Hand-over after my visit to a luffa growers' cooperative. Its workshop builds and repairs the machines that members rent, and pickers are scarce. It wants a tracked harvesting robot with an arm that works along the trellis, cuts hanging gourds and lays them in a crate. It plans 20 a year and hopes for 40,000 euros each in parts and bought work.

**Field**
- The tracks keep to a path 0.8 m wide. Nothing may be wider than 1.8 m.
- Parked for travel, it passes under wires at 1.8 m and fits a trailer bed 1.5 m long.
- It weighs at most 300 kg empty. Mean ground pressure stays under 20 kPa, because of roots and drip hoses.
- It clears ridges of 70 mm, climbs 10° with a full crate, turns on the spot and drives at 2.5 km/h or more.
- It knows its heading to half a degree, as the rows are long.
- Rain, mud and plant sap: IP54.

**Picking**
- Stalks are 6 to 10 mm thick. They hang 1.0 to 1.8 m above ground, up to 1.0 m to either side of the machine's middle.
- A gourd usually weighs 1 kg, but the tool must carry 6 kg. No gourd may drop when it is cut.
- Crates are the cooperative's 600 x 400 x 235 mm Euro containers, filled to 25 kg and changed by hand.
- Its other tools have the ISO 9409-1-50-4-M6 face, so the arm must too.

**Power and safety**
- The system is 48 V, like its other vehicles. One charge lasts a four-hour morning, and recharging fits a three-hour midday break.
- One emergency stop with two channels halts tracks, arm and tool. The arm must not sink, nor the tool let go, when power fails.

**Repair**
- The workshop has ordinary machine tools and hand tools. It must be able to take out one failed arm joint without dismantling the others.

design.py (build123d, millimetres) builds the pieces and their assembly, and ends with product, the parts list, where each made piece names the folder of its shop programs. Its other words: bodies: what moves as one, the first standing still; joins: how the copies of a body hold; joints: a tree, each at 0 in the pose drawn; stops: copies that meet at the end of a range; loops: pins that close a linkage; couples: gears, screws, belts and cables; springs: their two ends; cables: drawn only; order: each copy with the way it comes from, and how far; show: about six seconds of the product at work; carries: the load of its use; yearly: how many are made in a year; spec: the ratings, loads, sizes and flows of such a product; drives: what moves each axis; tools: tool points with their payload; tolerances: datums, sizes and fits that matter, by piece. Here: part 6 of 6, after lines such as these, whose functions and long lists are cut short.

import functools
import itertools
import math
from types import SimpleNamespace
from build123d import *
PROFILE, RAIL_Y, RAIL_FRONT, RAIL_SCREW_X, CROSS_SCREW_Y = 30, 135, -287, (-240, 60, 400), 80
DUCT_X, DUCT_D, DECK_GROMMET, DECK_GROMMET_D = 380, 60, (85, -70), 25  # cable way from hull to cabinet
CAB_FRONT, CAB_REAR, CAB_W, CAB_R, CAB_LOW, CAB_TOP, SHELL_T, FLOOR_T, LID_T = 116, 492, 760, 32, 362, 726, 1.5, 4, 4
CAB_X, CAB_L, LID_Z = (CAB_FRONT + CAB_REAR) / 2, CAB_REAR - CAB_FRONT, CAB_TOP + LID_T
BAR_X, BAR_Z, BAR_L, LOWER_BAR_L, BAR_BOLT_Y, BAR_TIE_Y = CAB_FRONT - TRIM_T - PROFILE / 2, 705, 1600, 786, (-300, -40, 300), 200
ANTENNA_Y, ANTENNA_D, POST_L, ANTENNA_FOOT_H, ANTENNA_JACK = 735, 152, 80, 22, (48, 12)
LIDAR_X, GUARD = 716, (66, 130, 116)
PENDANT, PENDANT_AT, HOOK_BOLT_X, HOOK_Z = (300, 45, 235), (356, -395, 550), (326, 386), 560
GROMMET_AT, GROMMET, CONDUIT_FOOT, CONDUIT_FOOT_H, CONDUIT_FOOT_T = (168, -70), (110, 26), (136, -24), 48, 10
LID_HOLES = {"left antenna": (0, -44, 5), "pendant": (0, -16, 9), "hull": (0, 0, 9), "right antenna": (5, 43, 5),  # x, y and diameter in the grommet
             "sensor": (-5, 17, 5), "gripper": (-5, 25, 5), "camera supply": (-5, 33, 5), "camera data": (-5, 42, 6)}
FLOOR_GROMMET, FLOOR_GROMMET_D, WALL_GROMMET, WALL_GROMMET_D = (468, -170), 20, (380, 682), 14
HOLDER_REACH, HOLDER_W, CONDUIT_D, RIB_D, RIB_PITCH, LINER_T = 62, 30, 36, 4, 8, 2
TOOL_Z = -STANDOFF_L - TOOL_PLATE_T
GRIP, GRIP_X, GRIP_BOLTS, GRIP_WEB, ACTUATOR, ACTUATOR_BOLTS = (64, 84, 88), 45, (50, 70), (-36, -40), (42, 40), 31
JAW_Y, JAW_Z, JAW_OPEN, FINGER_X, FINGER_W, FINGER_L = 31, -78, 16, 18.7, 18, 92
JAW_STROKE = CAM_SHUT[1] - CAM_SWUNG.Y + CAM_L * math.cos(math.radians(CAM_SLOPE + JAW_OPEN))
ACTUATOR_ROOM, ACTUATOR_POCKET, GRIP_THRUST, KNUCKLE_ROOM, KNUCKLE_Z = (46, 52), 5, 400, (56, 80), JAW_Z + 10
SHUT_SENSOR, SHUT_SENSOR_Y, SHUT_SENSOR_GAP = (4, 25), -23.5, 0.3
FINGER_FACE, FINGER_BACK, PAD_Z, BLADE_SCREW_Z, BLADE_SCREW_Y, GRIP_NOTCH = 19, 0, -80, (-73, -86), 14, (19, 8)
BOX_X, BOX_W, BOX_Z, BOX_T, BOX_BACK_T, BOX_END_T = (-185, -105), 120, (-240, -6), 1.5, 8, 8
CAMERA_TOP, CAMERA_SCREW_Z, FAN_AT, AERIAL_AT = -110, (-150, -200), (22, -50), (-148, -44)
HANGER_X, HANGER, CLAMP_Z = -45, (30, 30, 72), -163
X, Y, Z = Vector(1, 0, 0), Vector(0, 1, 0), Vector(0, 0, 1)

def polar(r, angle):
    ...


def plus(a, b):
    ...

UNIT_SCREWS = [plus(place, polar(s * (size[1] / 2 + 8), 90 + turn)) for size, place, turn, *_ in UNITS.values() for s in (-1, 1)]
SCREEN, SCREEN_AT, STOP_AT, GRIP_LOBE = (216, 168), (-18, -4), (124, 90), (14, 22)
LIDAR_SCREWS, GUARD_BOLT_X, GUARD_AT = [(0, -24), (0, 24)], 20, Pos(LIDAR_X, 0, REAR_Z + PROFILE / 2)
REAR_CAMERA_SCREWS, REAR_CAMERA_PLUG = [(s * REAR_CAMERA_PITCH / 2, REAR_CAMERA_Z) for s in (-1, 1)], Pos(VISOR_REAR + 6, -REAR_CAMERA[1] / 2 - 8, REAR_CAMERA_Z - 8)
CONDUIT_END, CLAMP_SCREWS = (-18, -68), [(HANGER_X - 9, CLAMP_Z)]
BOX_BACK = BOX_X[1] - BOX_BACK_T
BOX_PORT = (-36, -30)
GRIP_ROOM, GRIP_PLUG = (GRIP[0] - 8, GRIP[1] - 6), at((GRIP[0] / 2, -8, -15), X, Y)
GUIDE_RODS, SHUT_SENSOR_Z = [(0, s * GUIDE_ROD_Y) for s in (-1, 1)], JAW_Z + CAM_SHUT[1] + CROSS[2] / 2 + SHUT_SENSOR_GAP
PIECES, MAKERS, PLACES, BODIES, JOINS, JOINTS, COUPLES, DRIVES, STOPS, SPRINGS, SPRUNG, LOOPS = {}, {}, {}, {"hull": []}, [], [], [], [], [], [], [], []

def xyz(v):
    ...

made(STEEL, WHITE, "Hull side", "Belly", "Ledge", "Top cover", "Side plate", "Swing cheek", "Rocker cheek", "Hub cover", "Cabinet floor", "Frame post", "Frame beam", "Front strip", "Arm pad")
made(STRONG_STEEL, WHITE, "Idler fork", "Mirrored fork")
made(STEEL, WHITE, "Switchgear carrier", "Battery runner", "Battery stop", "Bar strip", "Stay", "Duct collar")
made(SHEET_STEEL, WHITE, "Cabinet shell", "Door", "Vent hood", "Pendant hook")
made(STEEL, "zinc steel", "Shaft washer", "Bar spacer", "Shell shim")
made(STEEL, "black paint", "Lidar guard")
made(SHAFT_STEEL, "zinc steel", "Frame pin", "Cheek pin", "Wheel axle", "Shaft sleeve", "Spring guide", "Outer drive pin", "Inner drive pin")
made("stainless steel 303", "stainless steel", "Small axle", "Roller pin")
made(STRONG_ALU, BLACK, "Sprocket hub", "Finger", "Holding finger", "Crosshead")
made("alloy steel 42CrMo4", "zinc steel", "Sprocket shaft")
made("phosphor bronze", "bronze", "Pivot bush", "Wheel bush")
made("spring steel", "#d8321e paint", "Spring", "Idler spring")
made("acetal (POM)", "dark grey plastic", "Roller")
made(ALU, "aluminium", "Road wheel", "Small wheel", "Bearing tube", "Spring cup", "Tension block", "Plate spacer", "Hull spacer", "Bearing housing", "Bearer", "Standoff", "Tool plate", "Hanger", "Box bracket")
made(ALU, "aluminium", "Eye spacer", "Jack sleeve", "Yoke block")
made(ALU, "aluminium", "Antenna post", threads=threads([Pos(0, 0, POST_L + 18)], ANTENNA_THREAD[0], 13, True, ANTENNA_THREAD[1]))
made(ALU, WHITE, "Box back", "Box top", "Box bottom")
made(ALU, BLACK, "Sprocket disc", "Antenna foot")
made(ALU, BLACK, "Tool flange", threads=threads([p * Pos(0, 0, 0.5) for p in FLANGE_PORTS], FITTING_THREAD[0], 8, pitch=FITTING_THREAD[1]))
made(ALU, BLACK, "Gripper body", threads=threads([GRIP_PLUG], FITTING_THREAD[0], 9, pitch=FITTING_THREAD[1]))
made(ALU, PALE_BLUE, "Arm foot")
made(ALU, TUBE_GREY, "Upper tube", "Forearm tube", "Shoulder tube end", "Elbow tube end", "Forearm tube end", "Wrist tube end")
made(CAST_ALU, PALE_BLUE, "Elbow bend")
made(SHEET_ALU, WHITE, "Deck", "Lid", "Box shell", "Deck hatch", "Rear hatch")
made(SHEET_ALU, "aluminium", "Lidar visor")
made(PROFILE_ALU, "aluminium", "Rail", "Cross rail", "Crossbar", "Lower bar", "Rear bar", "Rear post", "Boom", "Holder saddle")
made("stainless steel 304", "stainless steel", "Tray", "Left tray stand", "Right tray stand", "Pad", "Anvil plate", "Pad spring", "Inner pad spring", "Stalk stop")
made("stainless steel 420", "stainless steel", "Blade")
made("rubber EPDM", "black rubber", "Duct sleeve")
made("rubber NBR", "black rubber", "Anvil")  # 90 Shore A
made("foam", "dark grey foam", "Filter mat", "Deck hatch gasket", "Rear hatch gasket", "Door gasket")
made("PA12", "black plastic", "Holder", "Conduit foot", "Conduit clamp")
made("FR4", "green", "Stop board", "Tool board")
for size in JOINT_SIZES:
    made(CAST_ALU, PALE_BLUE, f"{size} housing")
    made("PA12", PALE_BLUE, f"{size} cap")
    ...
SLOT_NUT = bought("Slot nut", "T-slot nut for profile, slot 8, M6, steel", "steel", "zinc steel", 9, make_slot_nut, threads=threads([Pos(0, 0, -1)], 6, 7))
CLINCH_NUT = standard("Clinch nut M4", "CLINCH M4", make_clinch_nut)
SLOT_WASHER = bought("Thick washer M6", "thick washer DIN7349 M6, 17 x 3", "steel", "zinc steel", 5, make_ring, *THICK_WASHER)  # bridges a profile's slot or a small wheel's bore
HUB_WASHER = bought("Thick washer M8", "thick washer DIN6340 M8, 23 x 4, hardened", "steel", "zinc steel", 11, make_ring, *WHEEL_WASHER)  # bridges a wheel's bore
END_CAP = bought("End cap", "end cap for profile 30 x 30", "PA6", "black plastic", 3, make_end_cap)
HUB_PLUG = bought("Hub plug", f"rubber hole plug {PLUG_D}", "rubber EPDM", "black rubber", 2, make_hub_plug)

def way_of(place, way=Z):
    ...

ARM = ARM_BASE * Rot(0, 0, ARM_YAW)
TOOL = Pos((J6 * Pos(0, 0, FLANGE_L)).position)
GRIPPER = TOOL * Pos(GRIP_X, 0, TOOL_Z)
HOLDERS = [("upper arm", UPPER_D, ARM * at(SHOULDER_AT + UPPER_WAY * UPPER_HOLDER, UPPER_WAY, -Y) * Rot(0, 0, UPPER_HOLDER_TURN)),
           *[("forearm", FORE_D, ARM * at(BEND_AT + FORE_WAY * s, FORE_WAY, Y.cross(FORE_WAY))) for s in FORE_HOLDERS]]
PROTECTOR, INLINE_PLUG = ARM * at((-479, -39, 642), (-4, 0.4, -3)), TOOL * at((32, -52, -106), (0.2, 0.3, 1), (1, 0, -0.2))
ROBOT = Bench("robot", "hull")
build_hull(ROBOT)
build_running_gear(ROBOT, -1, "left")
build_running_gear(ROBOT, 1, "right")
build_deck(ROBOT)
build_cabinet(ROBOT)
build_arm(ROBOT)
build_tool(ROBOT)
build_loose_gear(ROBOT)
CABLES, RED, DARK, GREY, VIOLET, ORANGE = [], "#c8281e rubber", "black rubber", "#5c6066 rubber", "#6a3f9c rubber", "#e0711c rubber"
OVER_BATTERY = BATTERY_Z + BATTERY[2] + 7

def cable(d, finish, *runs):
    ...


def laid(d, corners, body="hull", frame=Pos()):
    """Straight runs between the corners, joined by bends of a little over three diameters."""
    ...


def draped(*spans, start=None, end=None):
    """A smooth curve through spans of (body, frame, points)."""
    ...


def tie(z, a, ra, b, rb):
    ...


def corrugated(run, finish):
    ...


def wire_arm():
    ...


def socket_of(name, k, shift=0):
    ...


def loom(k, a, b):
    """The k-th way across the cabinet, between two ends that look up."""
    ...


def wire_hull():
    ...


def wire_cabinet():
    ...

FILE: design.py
def wire_outside():
    def hole(name):
        return Vector(*plus(GROMMET_AT, LID_HOLES[name]), LID_Z)

    def through_lid(k, d, end, name):
        return laid(d, loom(k, end, [hole(name) - Z * 19]))

    def on_hull(points, **ends):
        return draped(("hull", Pos(), points), **ends)

    can = socket_of("Track controller", 4, -5)
    cable(9, DARK, through_lid(15, 9, [socket_of("Computer", 2, 4)], "hull"),
          on_hull([hole("hull"), (138, -76, 770), (88, -68, 750), (62, -40, 690), (66, -6, 590), (66, -10, 490), (74, -44, 422), (*DECK_GROMMET, 350)], start=Z, end=-Z),
          laid(9, [(*DECK_GROMMET, 330), (*DECK_GROMMET, OVER_BATTERY - 2), (can.X, can.Y, OVER_BATTERY - 2), can]))
    bottom = (PENDANT_AT[0], PENDANT_AT[1] - PENDANT[1] / 2, PENDANT_AT[2] - PENDANT[2] / 2)
    to_pendant = on_hull([hole("pendant"), (152, -114, 765), (136, -175, 745), (138, -250, 736), (138, -350, 740), (128, -388, 732), (124, -406, 700), (128, -408, 634), (156, -408, 534), (147, -410, 436),
                          (202, -410, 394), (286, -414, 340), (340, -417, 385), bottom], start=Z, end=Z)
    cable(9, DARK, through_lid(16, 9, [socket_of("Arm controller", 0)], "pendant"), to_pendant)
    cable(5, GREY, through_lid(17, 5, [socket_of("Safety relay", 0)], "pendant"), to_pendant)  # the stop and reset cores, in the pendant cable's sheath
    edge = PENDANT_AT[0] - PENDANT[0] / 2
    cable(8, DARK, on_hull([(edge - GRIP_LOBE[0] / 2, bottom[1], 602), (edge - 28, bottom[1], 555), (edge, bottom[1], 490)]))
    for k, (s, name) in enumerate(((-1, "left antenna"), (1, "right antenna"))):
        jack, slot = Vector(BAR_X + s * ANTENNA_JACK[0], s * (ANTENNA_Y - ANTENNA_JACK[1]), BAR_Z + PROFILE / 2 + ANTENNA_FOOT_H + POST_L - 6), BAR_Z + 11
        across_lid = [(158, -131, 752), (122, -190, 738)] if s < 0 else [(179, -2, 752), (184, 45, 738), (170, 110, 735), (125, 190, 738)]
        cable(5, DARK, through_lid(18 + k, 5, [socket_of("Receiver", k)], name),
              on_hull([hole(name), *across_lid, (BAR_X, s * 250, slot + 9), (BAR_X, s * 300, slot), (BAR_X, s * 330, slot), (BAR_X, s * 560, slot), (BAR_X, s * 590, slot),
                       (BAR_X, s * 630, slot + 12), (jack.X, s * 700, 772), jack], start=Z, end=Z))

    # The lidar's two leads; their spare length lies coiled on the boom
    def coil(turns, r, z):
        return [(*plus((590 + 2 * k, -40), polar(r - 2 * k, -60 * k)), z - 1.2 * k) for k in range(round(6 * turns))]

    for k, (s, end) in enumerate(((-1, socket_of("Computer", 2, -4)), (1, socket_of("Converter 24 V", 2, -4)))):
        mouth = Vector(*FLOOR_GROMMET, CAB_LOW - FLOOR_T) + Y * (3 * s)
        down = [Vector(p) + Y * (3 * s) for p in ((560, -190, 727), (542, -250, 700), (526, -262, 620), (522, -180, 420), (518, -171, 356), (508, -170, 338), (490, -170, 332))]
        cable(5, DARK, on_hull([(LIDAR_X - 30, 8 * s, 760), *coil(2.4, 72 - 6 * s, 748 + 3 * s)[1:], *down, mouth - Z * 4], start=-X, end=Z), laid(5, loom(20 + k, [mouth + Z * 5], [end])))
    wall, jack = Vector(WALL_GROMMET[0], -CAB_W / 2, WALL_GROMMET[1]), (GUARD_AT * REAR_CAMERA_PLUG).position
    over_lid = [(753, -64, 824), (746, -74, 806), (722, -76, 796), (660, -74, 774), (580, -84, 764), (530, -140, 742), (447, -288, 734), (400, -378, 737), (384, -408, 708)]
    cable(5, GREY, on_hull([jack, *over_lid, wall - Y * 4], start=-Z, end=Y), laid(5, loom(22, [wall + Y * 5, wall + Y * 30], [socket_of("Computer", 3, -4)])))

    # The corrugated conduit along the arm, with the tool's four leads in it. It slides in the holders, and its slack hangs in two loops behind elbow and wrist
    def holder(k):
        body, d, where = HOLDERS[k]
        return body, where, [(d / 2 + LINER_T + HOLDER_REACH, 0, z) for z in (-HOLDER_W / 2, HOLDER_W / 2)]

    ring, outlet = Vector(*CONDUIT_FOOT, LID_Z + CONDUIT_FOOT_H), Vector(*CONDUIT_END, CLAMP_Z - 16)
    conduit = draped(("hull", Pos(), [ring - Z * 12, ring + Z * 12, (128, -70, 840), (133, -132, 816), (150, -190, 788), (163, -228, 798)]), ("upper arm", ARM, [(-117, -268, 86), (-95, -305, 169), (-90, -311, 300)]), holder(0),
                     ("upper arm", ARM, [(6, -291, 494), (92, -226, 540), (138, -88, 604), (135, 48, 700)]), ("forearm", ARM, [(68, 64, 790), (-21, -10, 834)]), holder(1), ("forearm", ARM, [(-228, -39, 778)]), holder(2),
                     ("forearm", PROTECTOR, [(0, 0, z) for z in (-15, 0, 15)]), ("forearm", TOOL, [(55, 200, 120), (0, 235, 20)]),
                     ("hand", TOOL, [(-28, 170, -38), (-44, 5, -50), (-26, -52, -100), outlet + Z * 32, outlet]), end=-Z)
    corrugated(conduit, "#1a1a1d plastic")
    port, plug = Vector(BOX_X[1], *BOX_PORT), (GRIP_PLUG * Pos(0, 24, 6)).position + Vector(GRIP_X, 0, TOOL_Z)
    inline, through = INLINE_PLUG.position - TOOL.position, way_of(INLINE_PLUG)
    for k, (name, finish, source, loop, end, inside) in enumerate((
            ("camera data", "#f0c814 rubber", socket_of("Computer", 3, 4), [(-36, -60, -208), (-74, -52, -198), (-86, -56, -158), (-64, -60, -120), (-48, -58, -85), (-60, -46, -52), port + Vector(4, 0, -3)], -X,
             [port + Vector(-2, 0, -3), port + Vector(-40, 0, -3), (port.X - 40, -20, CAMERA_TOP)]),
            ("camera supply", "#6fbe2a rubber", socket_of("Converter 24 V", 3, 4), [(-6, -84, -202), (6, -102, -174), (-6, -96, -132), (-38, -84, -88), (-66, -50, -42), port + Vector(4, 0, 4)], -X,
             [port + Vector(-2, 0, 4), port + Vector(-52, 0, 4), (port.X - 52, -10, CAMERA_TOP)]),
            ("gripper", DARK, socket_of("Grip driver", 0), [(4, -74, -208), (32, -66, -176), (27, -59, -130), inline - through * 4], through, []),
            ("sensor", DARK, socket_of("Arm controller", 4, -4), [(-40, -72, -218), (-78, -64, -208), (-96, -38, -204), (-88, -8, -216), (HANGER_X - 14, 0, -222)], X, []))):
        d = LID_HOLES[name][2]
        cable(d, finish, through_lid(23 + k, d, [source], name), on_hull([hole(name), ring + Vector(7, -1.5 * k, -13)], start=Z, end=Vector(-0.7, 0.15 * k, 1)), conduit[1:],
              draped(("hand", TOOL, [outlet, *loop]), start=-Z, end=end)[1:], laid(d, inside, "hand", TOOL) if inside else [])
    spare = laid(4, [inline + through * 4, inline + through * 24, (31, -33, -17), (4, -27, -17), (5, -24, -108), (31, -14, -108), (31, -14, -94)], "hand", TOOL)
    cable(4, DARK, spare, draped(("hand", TOOL, [(56, -13, -66), (79, -13, -92), plug]), start=X, end=-Z))  # the gripper's own lead; its spare length is folded up the standoff
    top, gap = SHUT_SENSOR_Z + SHUT_SENSOR[1], (ACTUATOR[0] + ACTUATOR_ROOM[0]) / 4
    cable(1.6, GREY, laid(1.6, [(0, SHUT_SENSOR_Y, top), (0, SHUT_SENSOR_Y, top + 5.5), (gap, SHUT_SENSOR_Y, top + 5.5), (gap, GRIP_PLUG.position.Y - 4, top + 5.5)], "hand", GRIPPER))
    for z, other, r in ((-72, (4, -22), 5.5), (-110, (-23, -58), CONDUIT_D / 2 + 3)):  # ties round the standoff: for that lead, and for the conduit
        cable(2, "#1a1a1d plastic", tie(z, (0, 0), 17.5, other, r + 1))
    cable(2, DARK, laid(2, [(*AERIAL_AT, BOX_Z[0] + BOX_END_T), (*AERIAL_AT, -200), (AERIAL_AT[0], -34, -200)], "hand", TOOL))
    cable(2, RED, laid(2, [(BOX_BACK - 5, FAN_AT[0], FAN_AT[1] - 20), (BOX_BACK - 5, FAN_AT[0], CAMERA_TOP)], "hand", TOOL))


wire_hull()
wire_cabinet()
wire_arm()
wire_outside()


def copies(piece):
    make, sizes = MAKERS[piece]
    shape = make(*sizes)
    return [where * shape for where in PLACES[piece]]


if __name__ == "__main__":
    assembly = Compound(children=[
        *copies("Belly"),  # Belly
        *copies("Clinch nut M4"),  # Clinch nut M4
        *copies("Switchgear carrier"),  # Switchgear carrier
        *copies("Hull side"),  # Hull side
        *copies("Battery runner"),  # Battery runner
        *copies("Battery stop"),  # Battery stop
        *copies("Ledge"),  # Ledge
        *copies("Hull drain"),  # Hull drain
        *copies("Battery socket"),  # Battery socket
        *copies("Cap screw M4x8"),  # Cap screw M4x8
        *copies("Contactor"),  # Contactor
        *copies("Main fuse"),  # Main fuse
        *copies("Track controller"),  # Track controller
        *copies("Side plate"),  # Side plate
        *copies("Frame pin"),  # Frame pin
        *copies("Roller pin"),  # Roller pin
        *copies("Spring cup"),  # Spring cup
        *copies("Cheek pin"),  # Cheek pin
        *copies("Eye spacer"),  # Eye spacer
        *copies("Guide pin 8x55"),  # Guide pin 8x55
        *copies("Spring"),  # Spring
        *copies("Swing cheek"),  # Swing cheek
        *copies("Bearing tube"),  # Bearing tube
        *copies("Wheel axle"),  # Wheel axle
        *copies("Bearing 6002 inner ring"),  # Bearing 6002 inner ring
        *copies("Bearing 6002 outer ring"),  # Bearing 6002 outer ring
        *copies("Pivot bush"),  # Pivot bush
        *copies("Cap screw M8x16"),  # Cap screw M8x16
        *copies("Rocker cheek"),  # Rocker cheek
        *copies("Small axle"),  # Small axle
        *copies("Axle seal"),  # Axle seal
        *copies("Wheel bush"),  # Wheel bush
        *copies("Roller"),  # Roller
        *copies("Jack screw"),  # Jack screw
        *copies("Nut M10"),  # Nut M10
        *copies("Yoke block"),  # Yoke block
        *copies("Idler spring"),  # Idler spring
        *copies("Spring guide"),  # Spring guide
        *copies("Tension block"),  # Tension block
        *copies("Jack sleeve"),  # Jack sleeve
        *copies("Idler fork"),  # Idler fork
        *copies("Countersunk screw M5x16"),  # Countersunk screw M5x16
        *copies("Mirrored fork"),  # Mirrored fork
        *copies("Plate spacer"),  # Plate spacer
        *copies("Road wheel"),  # Road wheel
        *copies("Thick washer M8"),  # Thick washer M8
        *copies("Flange bolt M8x20"),  # Flange bolt M8x20
        *copies("Hub plug"),  # Hub plug
        *copies("Small wheel"),  # Small wheel
        *copies("Cap screw M10x140"),  # Cap screw M10x140
        *copies("Hull spacer"),  # Hull spacer
        *copies("Flange nut M10"),  # Flange nut M10
        *copies("Worm reducer case"),  # Worm reducer case
        *copies("Worm wheel"),  # Worm wheel
        *copies("Worm"),  # Worm
        *copies("Track motor"),  # Track motor
        *copies("Track motor rotor"),  # Track motor rotor
        *copies("Cap screw M8x20"),  # Cap screw M8x20
        *copies("Sprocket shaft"),  # Sprocket shaft
        *copies("Bearing 6205 inner ring"),  # Bearing 6205 inner ring
        *copies("Bearing 6205 outer ring"),  # Bearing 6205 outer ring
        *copies("Shaft sleeve"),  # Shaft sleeve
        *copies("Bearing housing"),  # Bearing housing
        *copies("Shaft seal"),  # Shaft seal
        *copies("Key"),  # Key
        *copies("Cap screw M8x30"),  # Cap screw M8x30
        *copies("Shaft washer"),  # Shaft washer
        *copies("Flange bolt M8x16"),  # Flange bolt M8x16
        *copies("Sprocket disc"),  # Sprocket disc
        *copies("Inner drive pin"),  # Inner drive pin
        *copies("Outer drive pin"),  # Outer drive pin
        *copies("Cap screw M8x60"),  # Cap screw M8x60
        *copies("Sprocket hub"),  # Sprocket hub
        *copies("Hub cover"),  # Hub cover
        *copies("Cap screw M8x35"),  # Cap screw M8x35
        *copies("Track"),  # Track
        *copies("Top cover"),  # Top cover
        *copies("Power button"),  # Power button
        *copies("Charging socket"),  # Charging socket
        *copies("Panel nut"),  # Panel nut
        *copies("Button screw M4x8"),  # Button screw M4x8
        *copies("Deck"),  # Deck
        *copies("Deck grommet"),  # Deck grommet
        *copies("Duct sleeve"),  # Duct sleeve
        *copies("Rail"),  # Rail
        *copies("Cross rail"),  # Cross rail
        *copies("Slot nut"),  # Slot nut
        *copies("Button screw M6x12"),  # Button screw M6x12
        *copies("End cap"),  # End cap
        *copies("Button screw M6x16"),  # Button screw M6x16
        *copies("Battery"),  # Battery
        *copies("Deck hatch gasket"),  # Deck hatch gasket
        *copies("Hatch stop"),  # Hatch stop
        *copies("Deck hatch"),  # Deck hatch
        *copies("Button screw M4x12"),  # Button screw M4x12
        *copies("Rear hatch gasket"),  # Rear hatch gasket
        *copies("Rear hatch"),  # Rear hatch
        *copies("Button screw M4x10"),  # Button screw M4x10
        *copies("Flange bolt M6x16"),  # Flange bolt M6x16
        *copies("Left tray stand"),  # Left tray stand
        *copies("Right tray stand"),  # Right tray stand
        *copies("Cap screw M6x10"),  # Cap screw M6x10
        *copies("Cabinet floor"),  # Cabinet floor
        *copies("Front strip"),  # Front strip
        *copies("Duct collar"),  # Duct collar
        *copies("Frame post"),  # Frame post
        *copies("Frame beam"),  # Frame beam
        *copies("Arm pad"),  # Arm pad
        *copies("Stay"),  # Stay
        *copies("Bar strip"),  # Bar strip
        *copies("Bearer"),  # Bearer
        *copies("Cap screw M6x35"),  # Cap screw M6x35
        *copies("Arm controller"),  # Arm controller
        *copies("Computer"),  # Computer
        *copies("Receiver"),  # Receiver
        *copies("Converter 24 V"),  # Converter 24 V
        *copies("Converter 12 V"),  # Converter 12 V
        *copies("Fuse box"),  # Fuse box
        *copies("Safety relay"),  # Safety relay
        *copies("Grip driver"),  # Grip driver
        *copies("Hexagon standoff M3x20"),  # Hexagon standoff M3x20
        *copies("Stop board"),  # Stop board
        *copies("Cap screw M3x6"),  # Cap screw M3x6
        *copies("Cabinet shell"),  # Cabinet shell
        *copies("Lid trim"),  # Lid trim
        *copies("Pendant hook"),  # Pendant hook
        *copies("Button screw M6x10"),  # Button screw M6x10
        *copies("Flange nut M6"),  # Flange nut M6
        *copies("Bar spacer"),  # Bar spacer
        *copies("Rear bar"),  # Rear bar
        *copies("Rear post"),  # Rear post
        *copies("Boom"),  # Boom
        *copies("Button screw M8x35"),  # Button screw M8x35
        *copies("Thick washer M6"),  # Thick washer M6
        *copies("Button screw M6x45"),  # Button screw M6x45
        *copies("Washer M4"),  # Washer M4
        *copies("Shell shim"),  # Shell shim
        *copies("Lower bar"),  # Lower bar
        *copies("Button screw M6x50"),  # Button screw M6x50
        *copies("Floor grommet"),  # Floor grommet
        *copies("Floor drain"),  # Floor drain
        *copies("Wall grommet"),  # Wall grommet
        *copies("Floor sealant"),  # Floor sealant
        *copies("Door gasket"),  # Door gasket
        *copies("Door"),  # Door
        *copies("Vent hood"),  # Vent hood
        *copies("Filter mat"),  # Filter mat
        *copies("Lid"),  # Lid
        *copies("Lid grommet"),  # Lid grommet
        *copies("Dowel 8x24"),  # Dowel 8x24
        *copies("Lidar guard"),  # Lidar guard
        *copies("Lidar"),  # Lidar
        *copies("Lidar visor"),  # Lidar visor
        *copies("Button screw M3x6"),  # Button screw M3x6
        *copies("Rear camera"),  # Rear camera
        *copies("Crossbar"),  # Crossbar
        *copies("Antenna foot"),  # Antenna foot
        *copies("Antenna post"),  # Antenna post
        *copies("Cap screw M6x65"),  # Cap screw M6x65
        *copies("Antenna"),  # Antenna
        *copies("Flange bolt M6x40"),  # Flange bolt M6x40
        *copies("Conduit foot"),  # Conduit foot
        *copies("Button screw M4x16"),  # Button screw M4x16
        *copies("Arm foot"),  # Arm foot
        *copies("Elbow bend"),  # Elbow bend
        *copies("Tool flange"),  # Tool flange
        *copies("Light ring"),  # Light ring
        *copies("Teach button"),  # Teach button
        *copies("Tool socket"),  # Tool socket

        *copies("Hexagon standoff M3x10"),  # Hexagon standoff M3x10
        *copies("Tool board"),  # Tool board
        *copies("Shoulder bearing cap"),  # Shoulder bearing cap
        *copies("Shoulder roller bearing inner ring"),  # Shoulder roller bearing inner ring
        *copies("Shoulder roller bearing outer ring"),  # Shoulder roller bearing outer ring
        *copies("Shim ring 90x100"),  # Shim ring 90x100
        *copies("Shim ring 70x80"),  # Shim ring 70x80
        *copies("Shoulder output hub"),  # Shoulder output hub
        *copies("Shoulder flexspline"),  # Shoulder flexspline
        *copies("Shoulder gear case"),  # Shoulder gear case
        *copies("Shoulder circular spline"),  # Shoulder circular spline
        *copies("Shoulder rotor shaft"),  # Shoulder rotor shaft
        *copies("Bearing 6807 inner ring"),  # Bearing 6807 inner ring
        *copies("Bearing 6807 outer ring"),  # Bearing 6807 outer ring
        *copies("Shoulder gear cover"),  # Shoulder gear cover
        *copies("Shoulder wave generator"),  # Shoulder wave generator
        *copies("Cap screw M3x20"),  # Cap screw M3x20
        *copies("Cap screw M5x30"),  # Cap screw M5x30
        *copies("Shoulder rotor"),  # Shoulder rotor
        *copies("Shoulder motor sleeve"),  # Shoulder motor sleeve
        *copies("Bearing 6805 inner ring"),  # Bearing 6805 inner ring
        *copies("Bearing 6805 outer ring"),  # Bearing 6805 outer ring
        *copies("Shim ring 30x37"),  # Shim ring 30x37
        *copies("Shoulder stator"),  # Shoulder stator
        *copies("Shoulder brake"),  # Shoulder brake
        *copies("Shoulder brake disc"),  # Shoulder brake disc
        *copies("Hexagon standoff M3x25"),  # Hexagon standoff M3x25
        *copies("Large motor encoder ring"),  # Large motor encoder ring
        *copies("Shoulder housing"),  # Shoulder housing
        *copies("Cap screw M5x70"),  # Cap screw M5x70
        *copies("Shoulder output flange"),  # Shoulder output flange
        *copies("Shoulder cable tube"),  # Shoulder cable tube
        *copies("Shoulder seal"),  # Shoulder seal
        *copies("Shoulder servo board"),  # Shoulder servo board
        *copies("Hexagon standoff M3x8"),  # Hexagon standoff M3x8
        *copies("Large output encoder ring"),  # Large output encoder ring
        *copies("Set screw M3x5"),  # Set screw M3x5
        *copies("Shoulder spider"),  # Shoulder spider
        *copies("Bearing 6803 inner ring"),  # Bearing 6803 inner ring
        *copies("Bearing 6803 outer ring"),  # Bearing 6803 outer ring
        *copies("Cap screw M3x10"),  # Cap screw M3x10
        *copies("Large plug clip"),  # Large plug clip
        *copies("Large link plug"),  # Large link plug
        *copies("Shoulder gasket"),  # Shoulder gasket
        *copies("Shoulder cap"),  # Shoulder cap
        *copies("Cap screw M3x16"),  # Cap screw M3x16
        *copies("Cap screw M3x25"),  # Cap screw M3x25
        *copies("Cap screw M3x40"),  # Cap screw M3x40
        *copies("Shoulder tube end"),  # Shoulder tube end
        *copies("Upper tube"),  # Upper tube
        *copies("Elbow tube end"),  # Elbow tube end
        *copies("Elbow bearing cap"),  # Elbow bearing cap
        *copies("Elbow roller bearing inner ring"),  # Elbow roller bearing inner ring
        *copies("Elbow roller bearing outer ring"),  # Elbow roller bearing outer ring
        *copies("Shim ring 50x60"),  # Shim ring 50x60
        *copies("Elbow output hub"),  # Elbow output hub
        *copies("Elbow flexspline"),  # Elbow flexspline
        *copies("Cap screw M6x16"),  # Cap screw M6x16
        *copies("Elbow gear case"),  # Elbow gear case
        *copies("Elbow circular spline"),  # Elbow circular spline
        *copies("Elbow rotor shaft"),  # Elbow rotor shaft
        *copies("Elbow gear cover"),  # Elbow gear cover
        *copies("Elbow wave generator"),  # Elbow wave generator
        *copies("Cap screw M4x25"),  # Cap screw M4x25
        *copies("Elbow rotor"),  # Elbow rotor
        *copies("Elbow motor sleeve"),  # Elbow motor sleeve
        *copies("Elbow stator"),  # Elbow stator
        *copies("Large brake"),  # Large brake
        *copies("Large brake disc"),  # Large brake disc
        *copies("Elbow housing"),  # Elbow housing
        *copies("Cap screw M4x60"),  # Cap screw M4x60
        *copies("Elbow output flange"),  # Elbow output flange
        *copies("Elbow cable tube"),  # Elbow cable tube
        *copies("Elbow seal"),  # Elbow seal
        *copies("Cap screw M6x20"),  # Cap screw M6x20
        *copies("Large servo board"),  # Large servo board
        *copies("Elbow spider"),  # Elbow spider
        *copies("Elbow gasket"),  # Elbow gasket
        *copies("Elbow cap"),  # Elbow cap
        *copies("Dowel 5x12"),  # Dowel 5x12
        *copies("Countersunk screw M4x12"),  # Countersunk screw M4x12
        *copies("Elbow band"),  # Elbow band
        *copies("Forearm tube end"),  # Forearm tube end
        *copies("Forearm tube"),  # Forearm tube
        *copies("Wrist tube end"),  # Wrist tube end
        *copies("Wrist circular spline"),  # Wrist circular spline
        *copies("Wrist flexspline"),  # Wrist flexspline
        *copies("Wrist wave generator"),  # Wrist wave generator
        *copies("Wrist rotor shaft"),  # Wrist rotor shaft
        *copies("Wrist rotor"),  # Wrist rotor
        *copies("Wrist motor sleeve"),  # Wrist motor sleeve
        *copies("Wrist stator"),  # Wrist stator
        *copies("Small brake"),  # Small brake
        *copies("Small brake disc"),  # Small brake disc
        *copies("Hexagon standoff M3x15"),  # Hexagon standoff M3x15
        *copies("Small motor encoder ring"),  # Small motor encoder ring
        *copies("Wrist housing"),  # Wrist housing
        *copies("Wrist output flange"),  # Wrist output flange
        *copies("Wrist cable tube"),  # Wrist cable tube
        *copies("Wrist seal"),  # Wrist seal
        *copies("Cap screw M4x12"),  # Cap screw M4x12
        *copies("Small servo board"),  # Small servo board
        *copies("Small output encoder ring"),  # Small output encoder ring
        *copies("Wrist spider"),  # Wrist spider
        *copies("Bearing 6801 inner ring"),  # Bearing 6801 inner ring
        *copies("Bearing 6801 outer ring"),  # Bearing 6801 outer ring
        *copies("Small plug clip"),  # Small plug clip
        *copies("Small link plug"),  # Small link plug
        *copies("Wrist gasket"),  # Wrist gasket
        *copies("Wrist cap"),  # Wrist cap
        *copies("Dowel 6x12"),  # Dowel 6x12
        *copies("Countersunk screw M5x12"),  # Countersunk screw M5x12
        *copies("Shoulder band"),  # Shoulder band
        *copies("Dowel 4x10"),  # Dowel 4x10
        *copies("Countersunk screw M3x10"),  # Countersunk screw M3x10
        *copies("Wrist band"),  # Wrist band
        *copies("Upper liner"),  # Upper liner
        *copies("Holder"),  # Holder
        *copies("Holder saddle"),  # Holder saddle
        *copies("Tapping screw 3.5x16"),  # Tapping screw 3.5x16
        *copies("Upper hose clamp"),  # Upper hose clamp
        *copies("Forearm liner"),  # Forearm liner
        *copies("Forearm hose clamp"),  # Forearm hose clamp
        *copies("Box back"),  # Box back
        *copies("Box grommet"),  # Box grommet
        *copies("Depth camera"),  # Depth camera
        *copies("Countersunk screw M4x16"),  # Countersunk screw M4x16
        *copies("Fan"),  # Fan
        *copies("Box top"),  # Box top
        *copies("Box bottom"),  # Box bottom
        *copies("Box shell"),  # Box shell
        *copies("Button screw M3x8"),  # Button screw M3x8
        *copies("Aerial"),  # Aerial
        *copies("Standoff"),  # Standoff
        *copies("Dowel 6x14"),  # Dowel 6x14
        *copies("Tool plate"),  # Tool plate
        *copies("Gripper body"),  # Gripper body
        *copies("Dry bush 6x8x10"),  # Dry bush 6x8x10
        *copies("Shut sensor"),  # Shut sensor
        *copies("Grip actuator"),  # Grip actuator
        *copies("Lead screw"),  # Lead screw
        *copies("Lead nut"),  # Lead nut
        *copies("Cap screw M3x8"),  # Cap screw M3x8
        *copies("Elbow plug"),  # Elbow plug
        *copies("Crosshead"),  # Crosshead
        *copies("Needle bearing HK0609"),  # Needle bearing HK0609
        *copies("Ground pin 6x55"),  # Ground pin 6x55
        *copies("Finger"),  # Finger
        *copies("Dry bush 6x8x6"),  # Dry bush 6x8x6
        *copies("Anvil plate"),  # Anvil plate
        *copies("Guide pin 3x12"),  # Guide pin 3x12
        *copies("Anvil"),  # Anvil
        *copies("Washer M3"),  # Washer M3
        *copies("Button screw M3x25"),  # Button screw M3x25
        *copies("Blade"),  # Blade
        *copies("Holding finger"),  # Holding finger
        *copies("Pad"),  # Pad
        *copies("Guide pin 3x24"),  # Guide pin 3x24
        *copies("Pad spring"),  # Pad spring
        *copies("Inner pad spring"),  # Inner pad spring
        *copies("Shoulder screw"),  # Shoulder screw
        *copies("Stalk stop"),  # Stalk stop
        *copies("Hardened pin 6x65"),  # Hardened pin 6x65
        *copies("Cap screw M3x18"),  # Cap screw M3x18
        *copies("Hanger"),  # Hanger
        *copies("Cap screw M4x16"),  # Cap screw M4x16
        *copies("Range sensor"),  # Range sensor
        *copies("Cap screw M3x30"),  # Cap screw M3x30
        *copies("Box bracket"),  # Box bracket
        *copies("Countersunk screw M5x20"),  # Countersunk screw M5x20
        *copies("Cap screw M5x16"),  # Cap screw M5x16
        *copies("Conduit clamp"),  # Conduit clamp
        *copies("Cap screw M5x80"),  # Cap screw M5x80
        *copies("Countersunk screw M4x20"),  # Countersunk screw M4x20
        *copies("Conduit protector"),  # Conduit protector
        *copies("Inline plug"),  # Inline plug
        *copies("Tray"),  # Tray
        *copies("Flange nut M4"),  # Flange nut M4
        *copies("Crate"),  # Crate
        *copies("Pendant"),  # Pendant
        *copies("Pendant screen"),  # Pendant screen
        *copies("Pendant key"),  # Pendant key
        *copies("Stop collar"),  # Stop collar
        *copies("Stop button"),  # Stop button
    ])

product = {
    "name": "Tracked luffa harvesting robot",
    "yearly": 20,
    "pieces": PIECES,
    "bodies": BODIES,
    "joins": JOINS,
    "joints": JOINTS,
    "stops": STOPS,
    "loops": LOOPS,
    "couples": COUPLES,
    "springs": SPRINGS,
    "drives": DRIVES,
    "tools": [{"on": "Gripper body-1", "at": xyz((GRIPPER * Pos(0, 0, JAW_Z + PAD_Z)).position), "payload_kg": 6}],  # an arm of the 10 kg class, less the tool's 4 kg
    # 48 V, 160 A, 35 mm2: battery > its socket > main fuse > two contactors in series > track controller (2 x 60 A) and, through the fuse box's 40 A, arm controller (30 A).
    # 48 V, ahead of the contactors, through the fuse box's 15 A: the two converters (8 A). Through the socket's auxiliary poles the power button works the battery's own isolator, and the charging socket feeds its fused port.
    # 24 V, 10 A: stop board with safety relay and contactor coils, the arm controller's logic with the pendant, lidar, and through the conduit the camera and its fan.
    # 24 V, 3 A, which the arm controller makes from its switched 48 V, each with its RS485 pair: range sensor and grip driver, whose four motor cores (1.5 A) and three cores of the jaws' sensor run through the conduit and the inline plug.
    # 12 V, 10 A: computer and RTK receiver; each antenna has its coaxial lead, and the rear camera its USB lead.
    # Track motors: three cores of 10 mm2 (60 A) and a cable for encoder and brake each, from the track controller.
    # Arm: a power pair and a CAN pair from the arm controller to each servo board in turn: 6 mm2 up to the elbow, then 2.5 mm2 behind the 20 A fuse in that board's loop-through.
    # Each servo board feeds its motor (three cores of 2.5 mm2, in the wrists 1 mm2) and brake and reads its two rings. From wrist 3, behind the 3 A fuse in its loop-through, four cores of 0.5 mm2 go on to the tool board's plug (0.7 A): light ring, teach buttons, 24 V for the tool socket.
    # Stop button: two channels and the reset key through the pendant's cable to the safety relay. Through the stop board each of its two outputs holds one contactor and one
    # safe-torque-off input of both controllers, and it resets only over both contactors' mirror contacts. On a stop every brake closes, and the self-locking jaws stay as they are.
    "cables": CABLES,
    "tolerances": {"together": [  # the two halves of each coupling are screwed up bare, reamed together for their dowels and kept as a pair
        ["Arm foot", "Shoulder output flange"], ["Shoulder housing", "Shoulder output flange"], ["Shoulder housing", "Shoulder tube end"],
        ["Elbow housing", "Elbow tube end"], ["Elbow bend", "Elbow output flange"], ["Elbow bend", "Forearm tube end"],
        ["Wrist housing", "Wrist tube end"], ["Wrist housing", "Wrist output flange"], ["Tool flange", "Wrist output flange"]]},
    "order": ROBOT.steps,
    "show": [
        {"move": {"left track": -360, "right track": -360, **dict.fromkeys(SPRUNG, 2)}, "seconds": 1, "steady": True},
        {"move": {"base": 45, "shoulder": 12, "elbow": 55, "wrist 1": 43, "wrist 2": 80, "wrist 3": 90, **dict.fromkeys(SPRUNG, 0)}, "seconds": 1.8},
        {"move": {"grip": JAW_STROKE}, "seconds": 2},
        {"move": {"base": 0, "shoulder": 0, "elbow": 0, "wrist 1": 0, "wrist 2": 0, "wrist 3": 0}, "seconds": 1.8},
        {"move": {"grip": 0}, "seconds": 2},
    ],
    "carries": [{"on": ["Crate-1"], "newtons": 250}],
    "spec": {"grams": 230000, "volts": 48, "ip": 54,
             "work": [{"drive": "grip", "by": "motor", "out": "blade finger", "travel": JAW_OPEN, "newtons": 2 * 200 * -PAD_Z, "rated": GRIP_THRUST}]},  # on both jaws, half-way through a stalk of 12: 100 N to cut and 100 N to hold
}
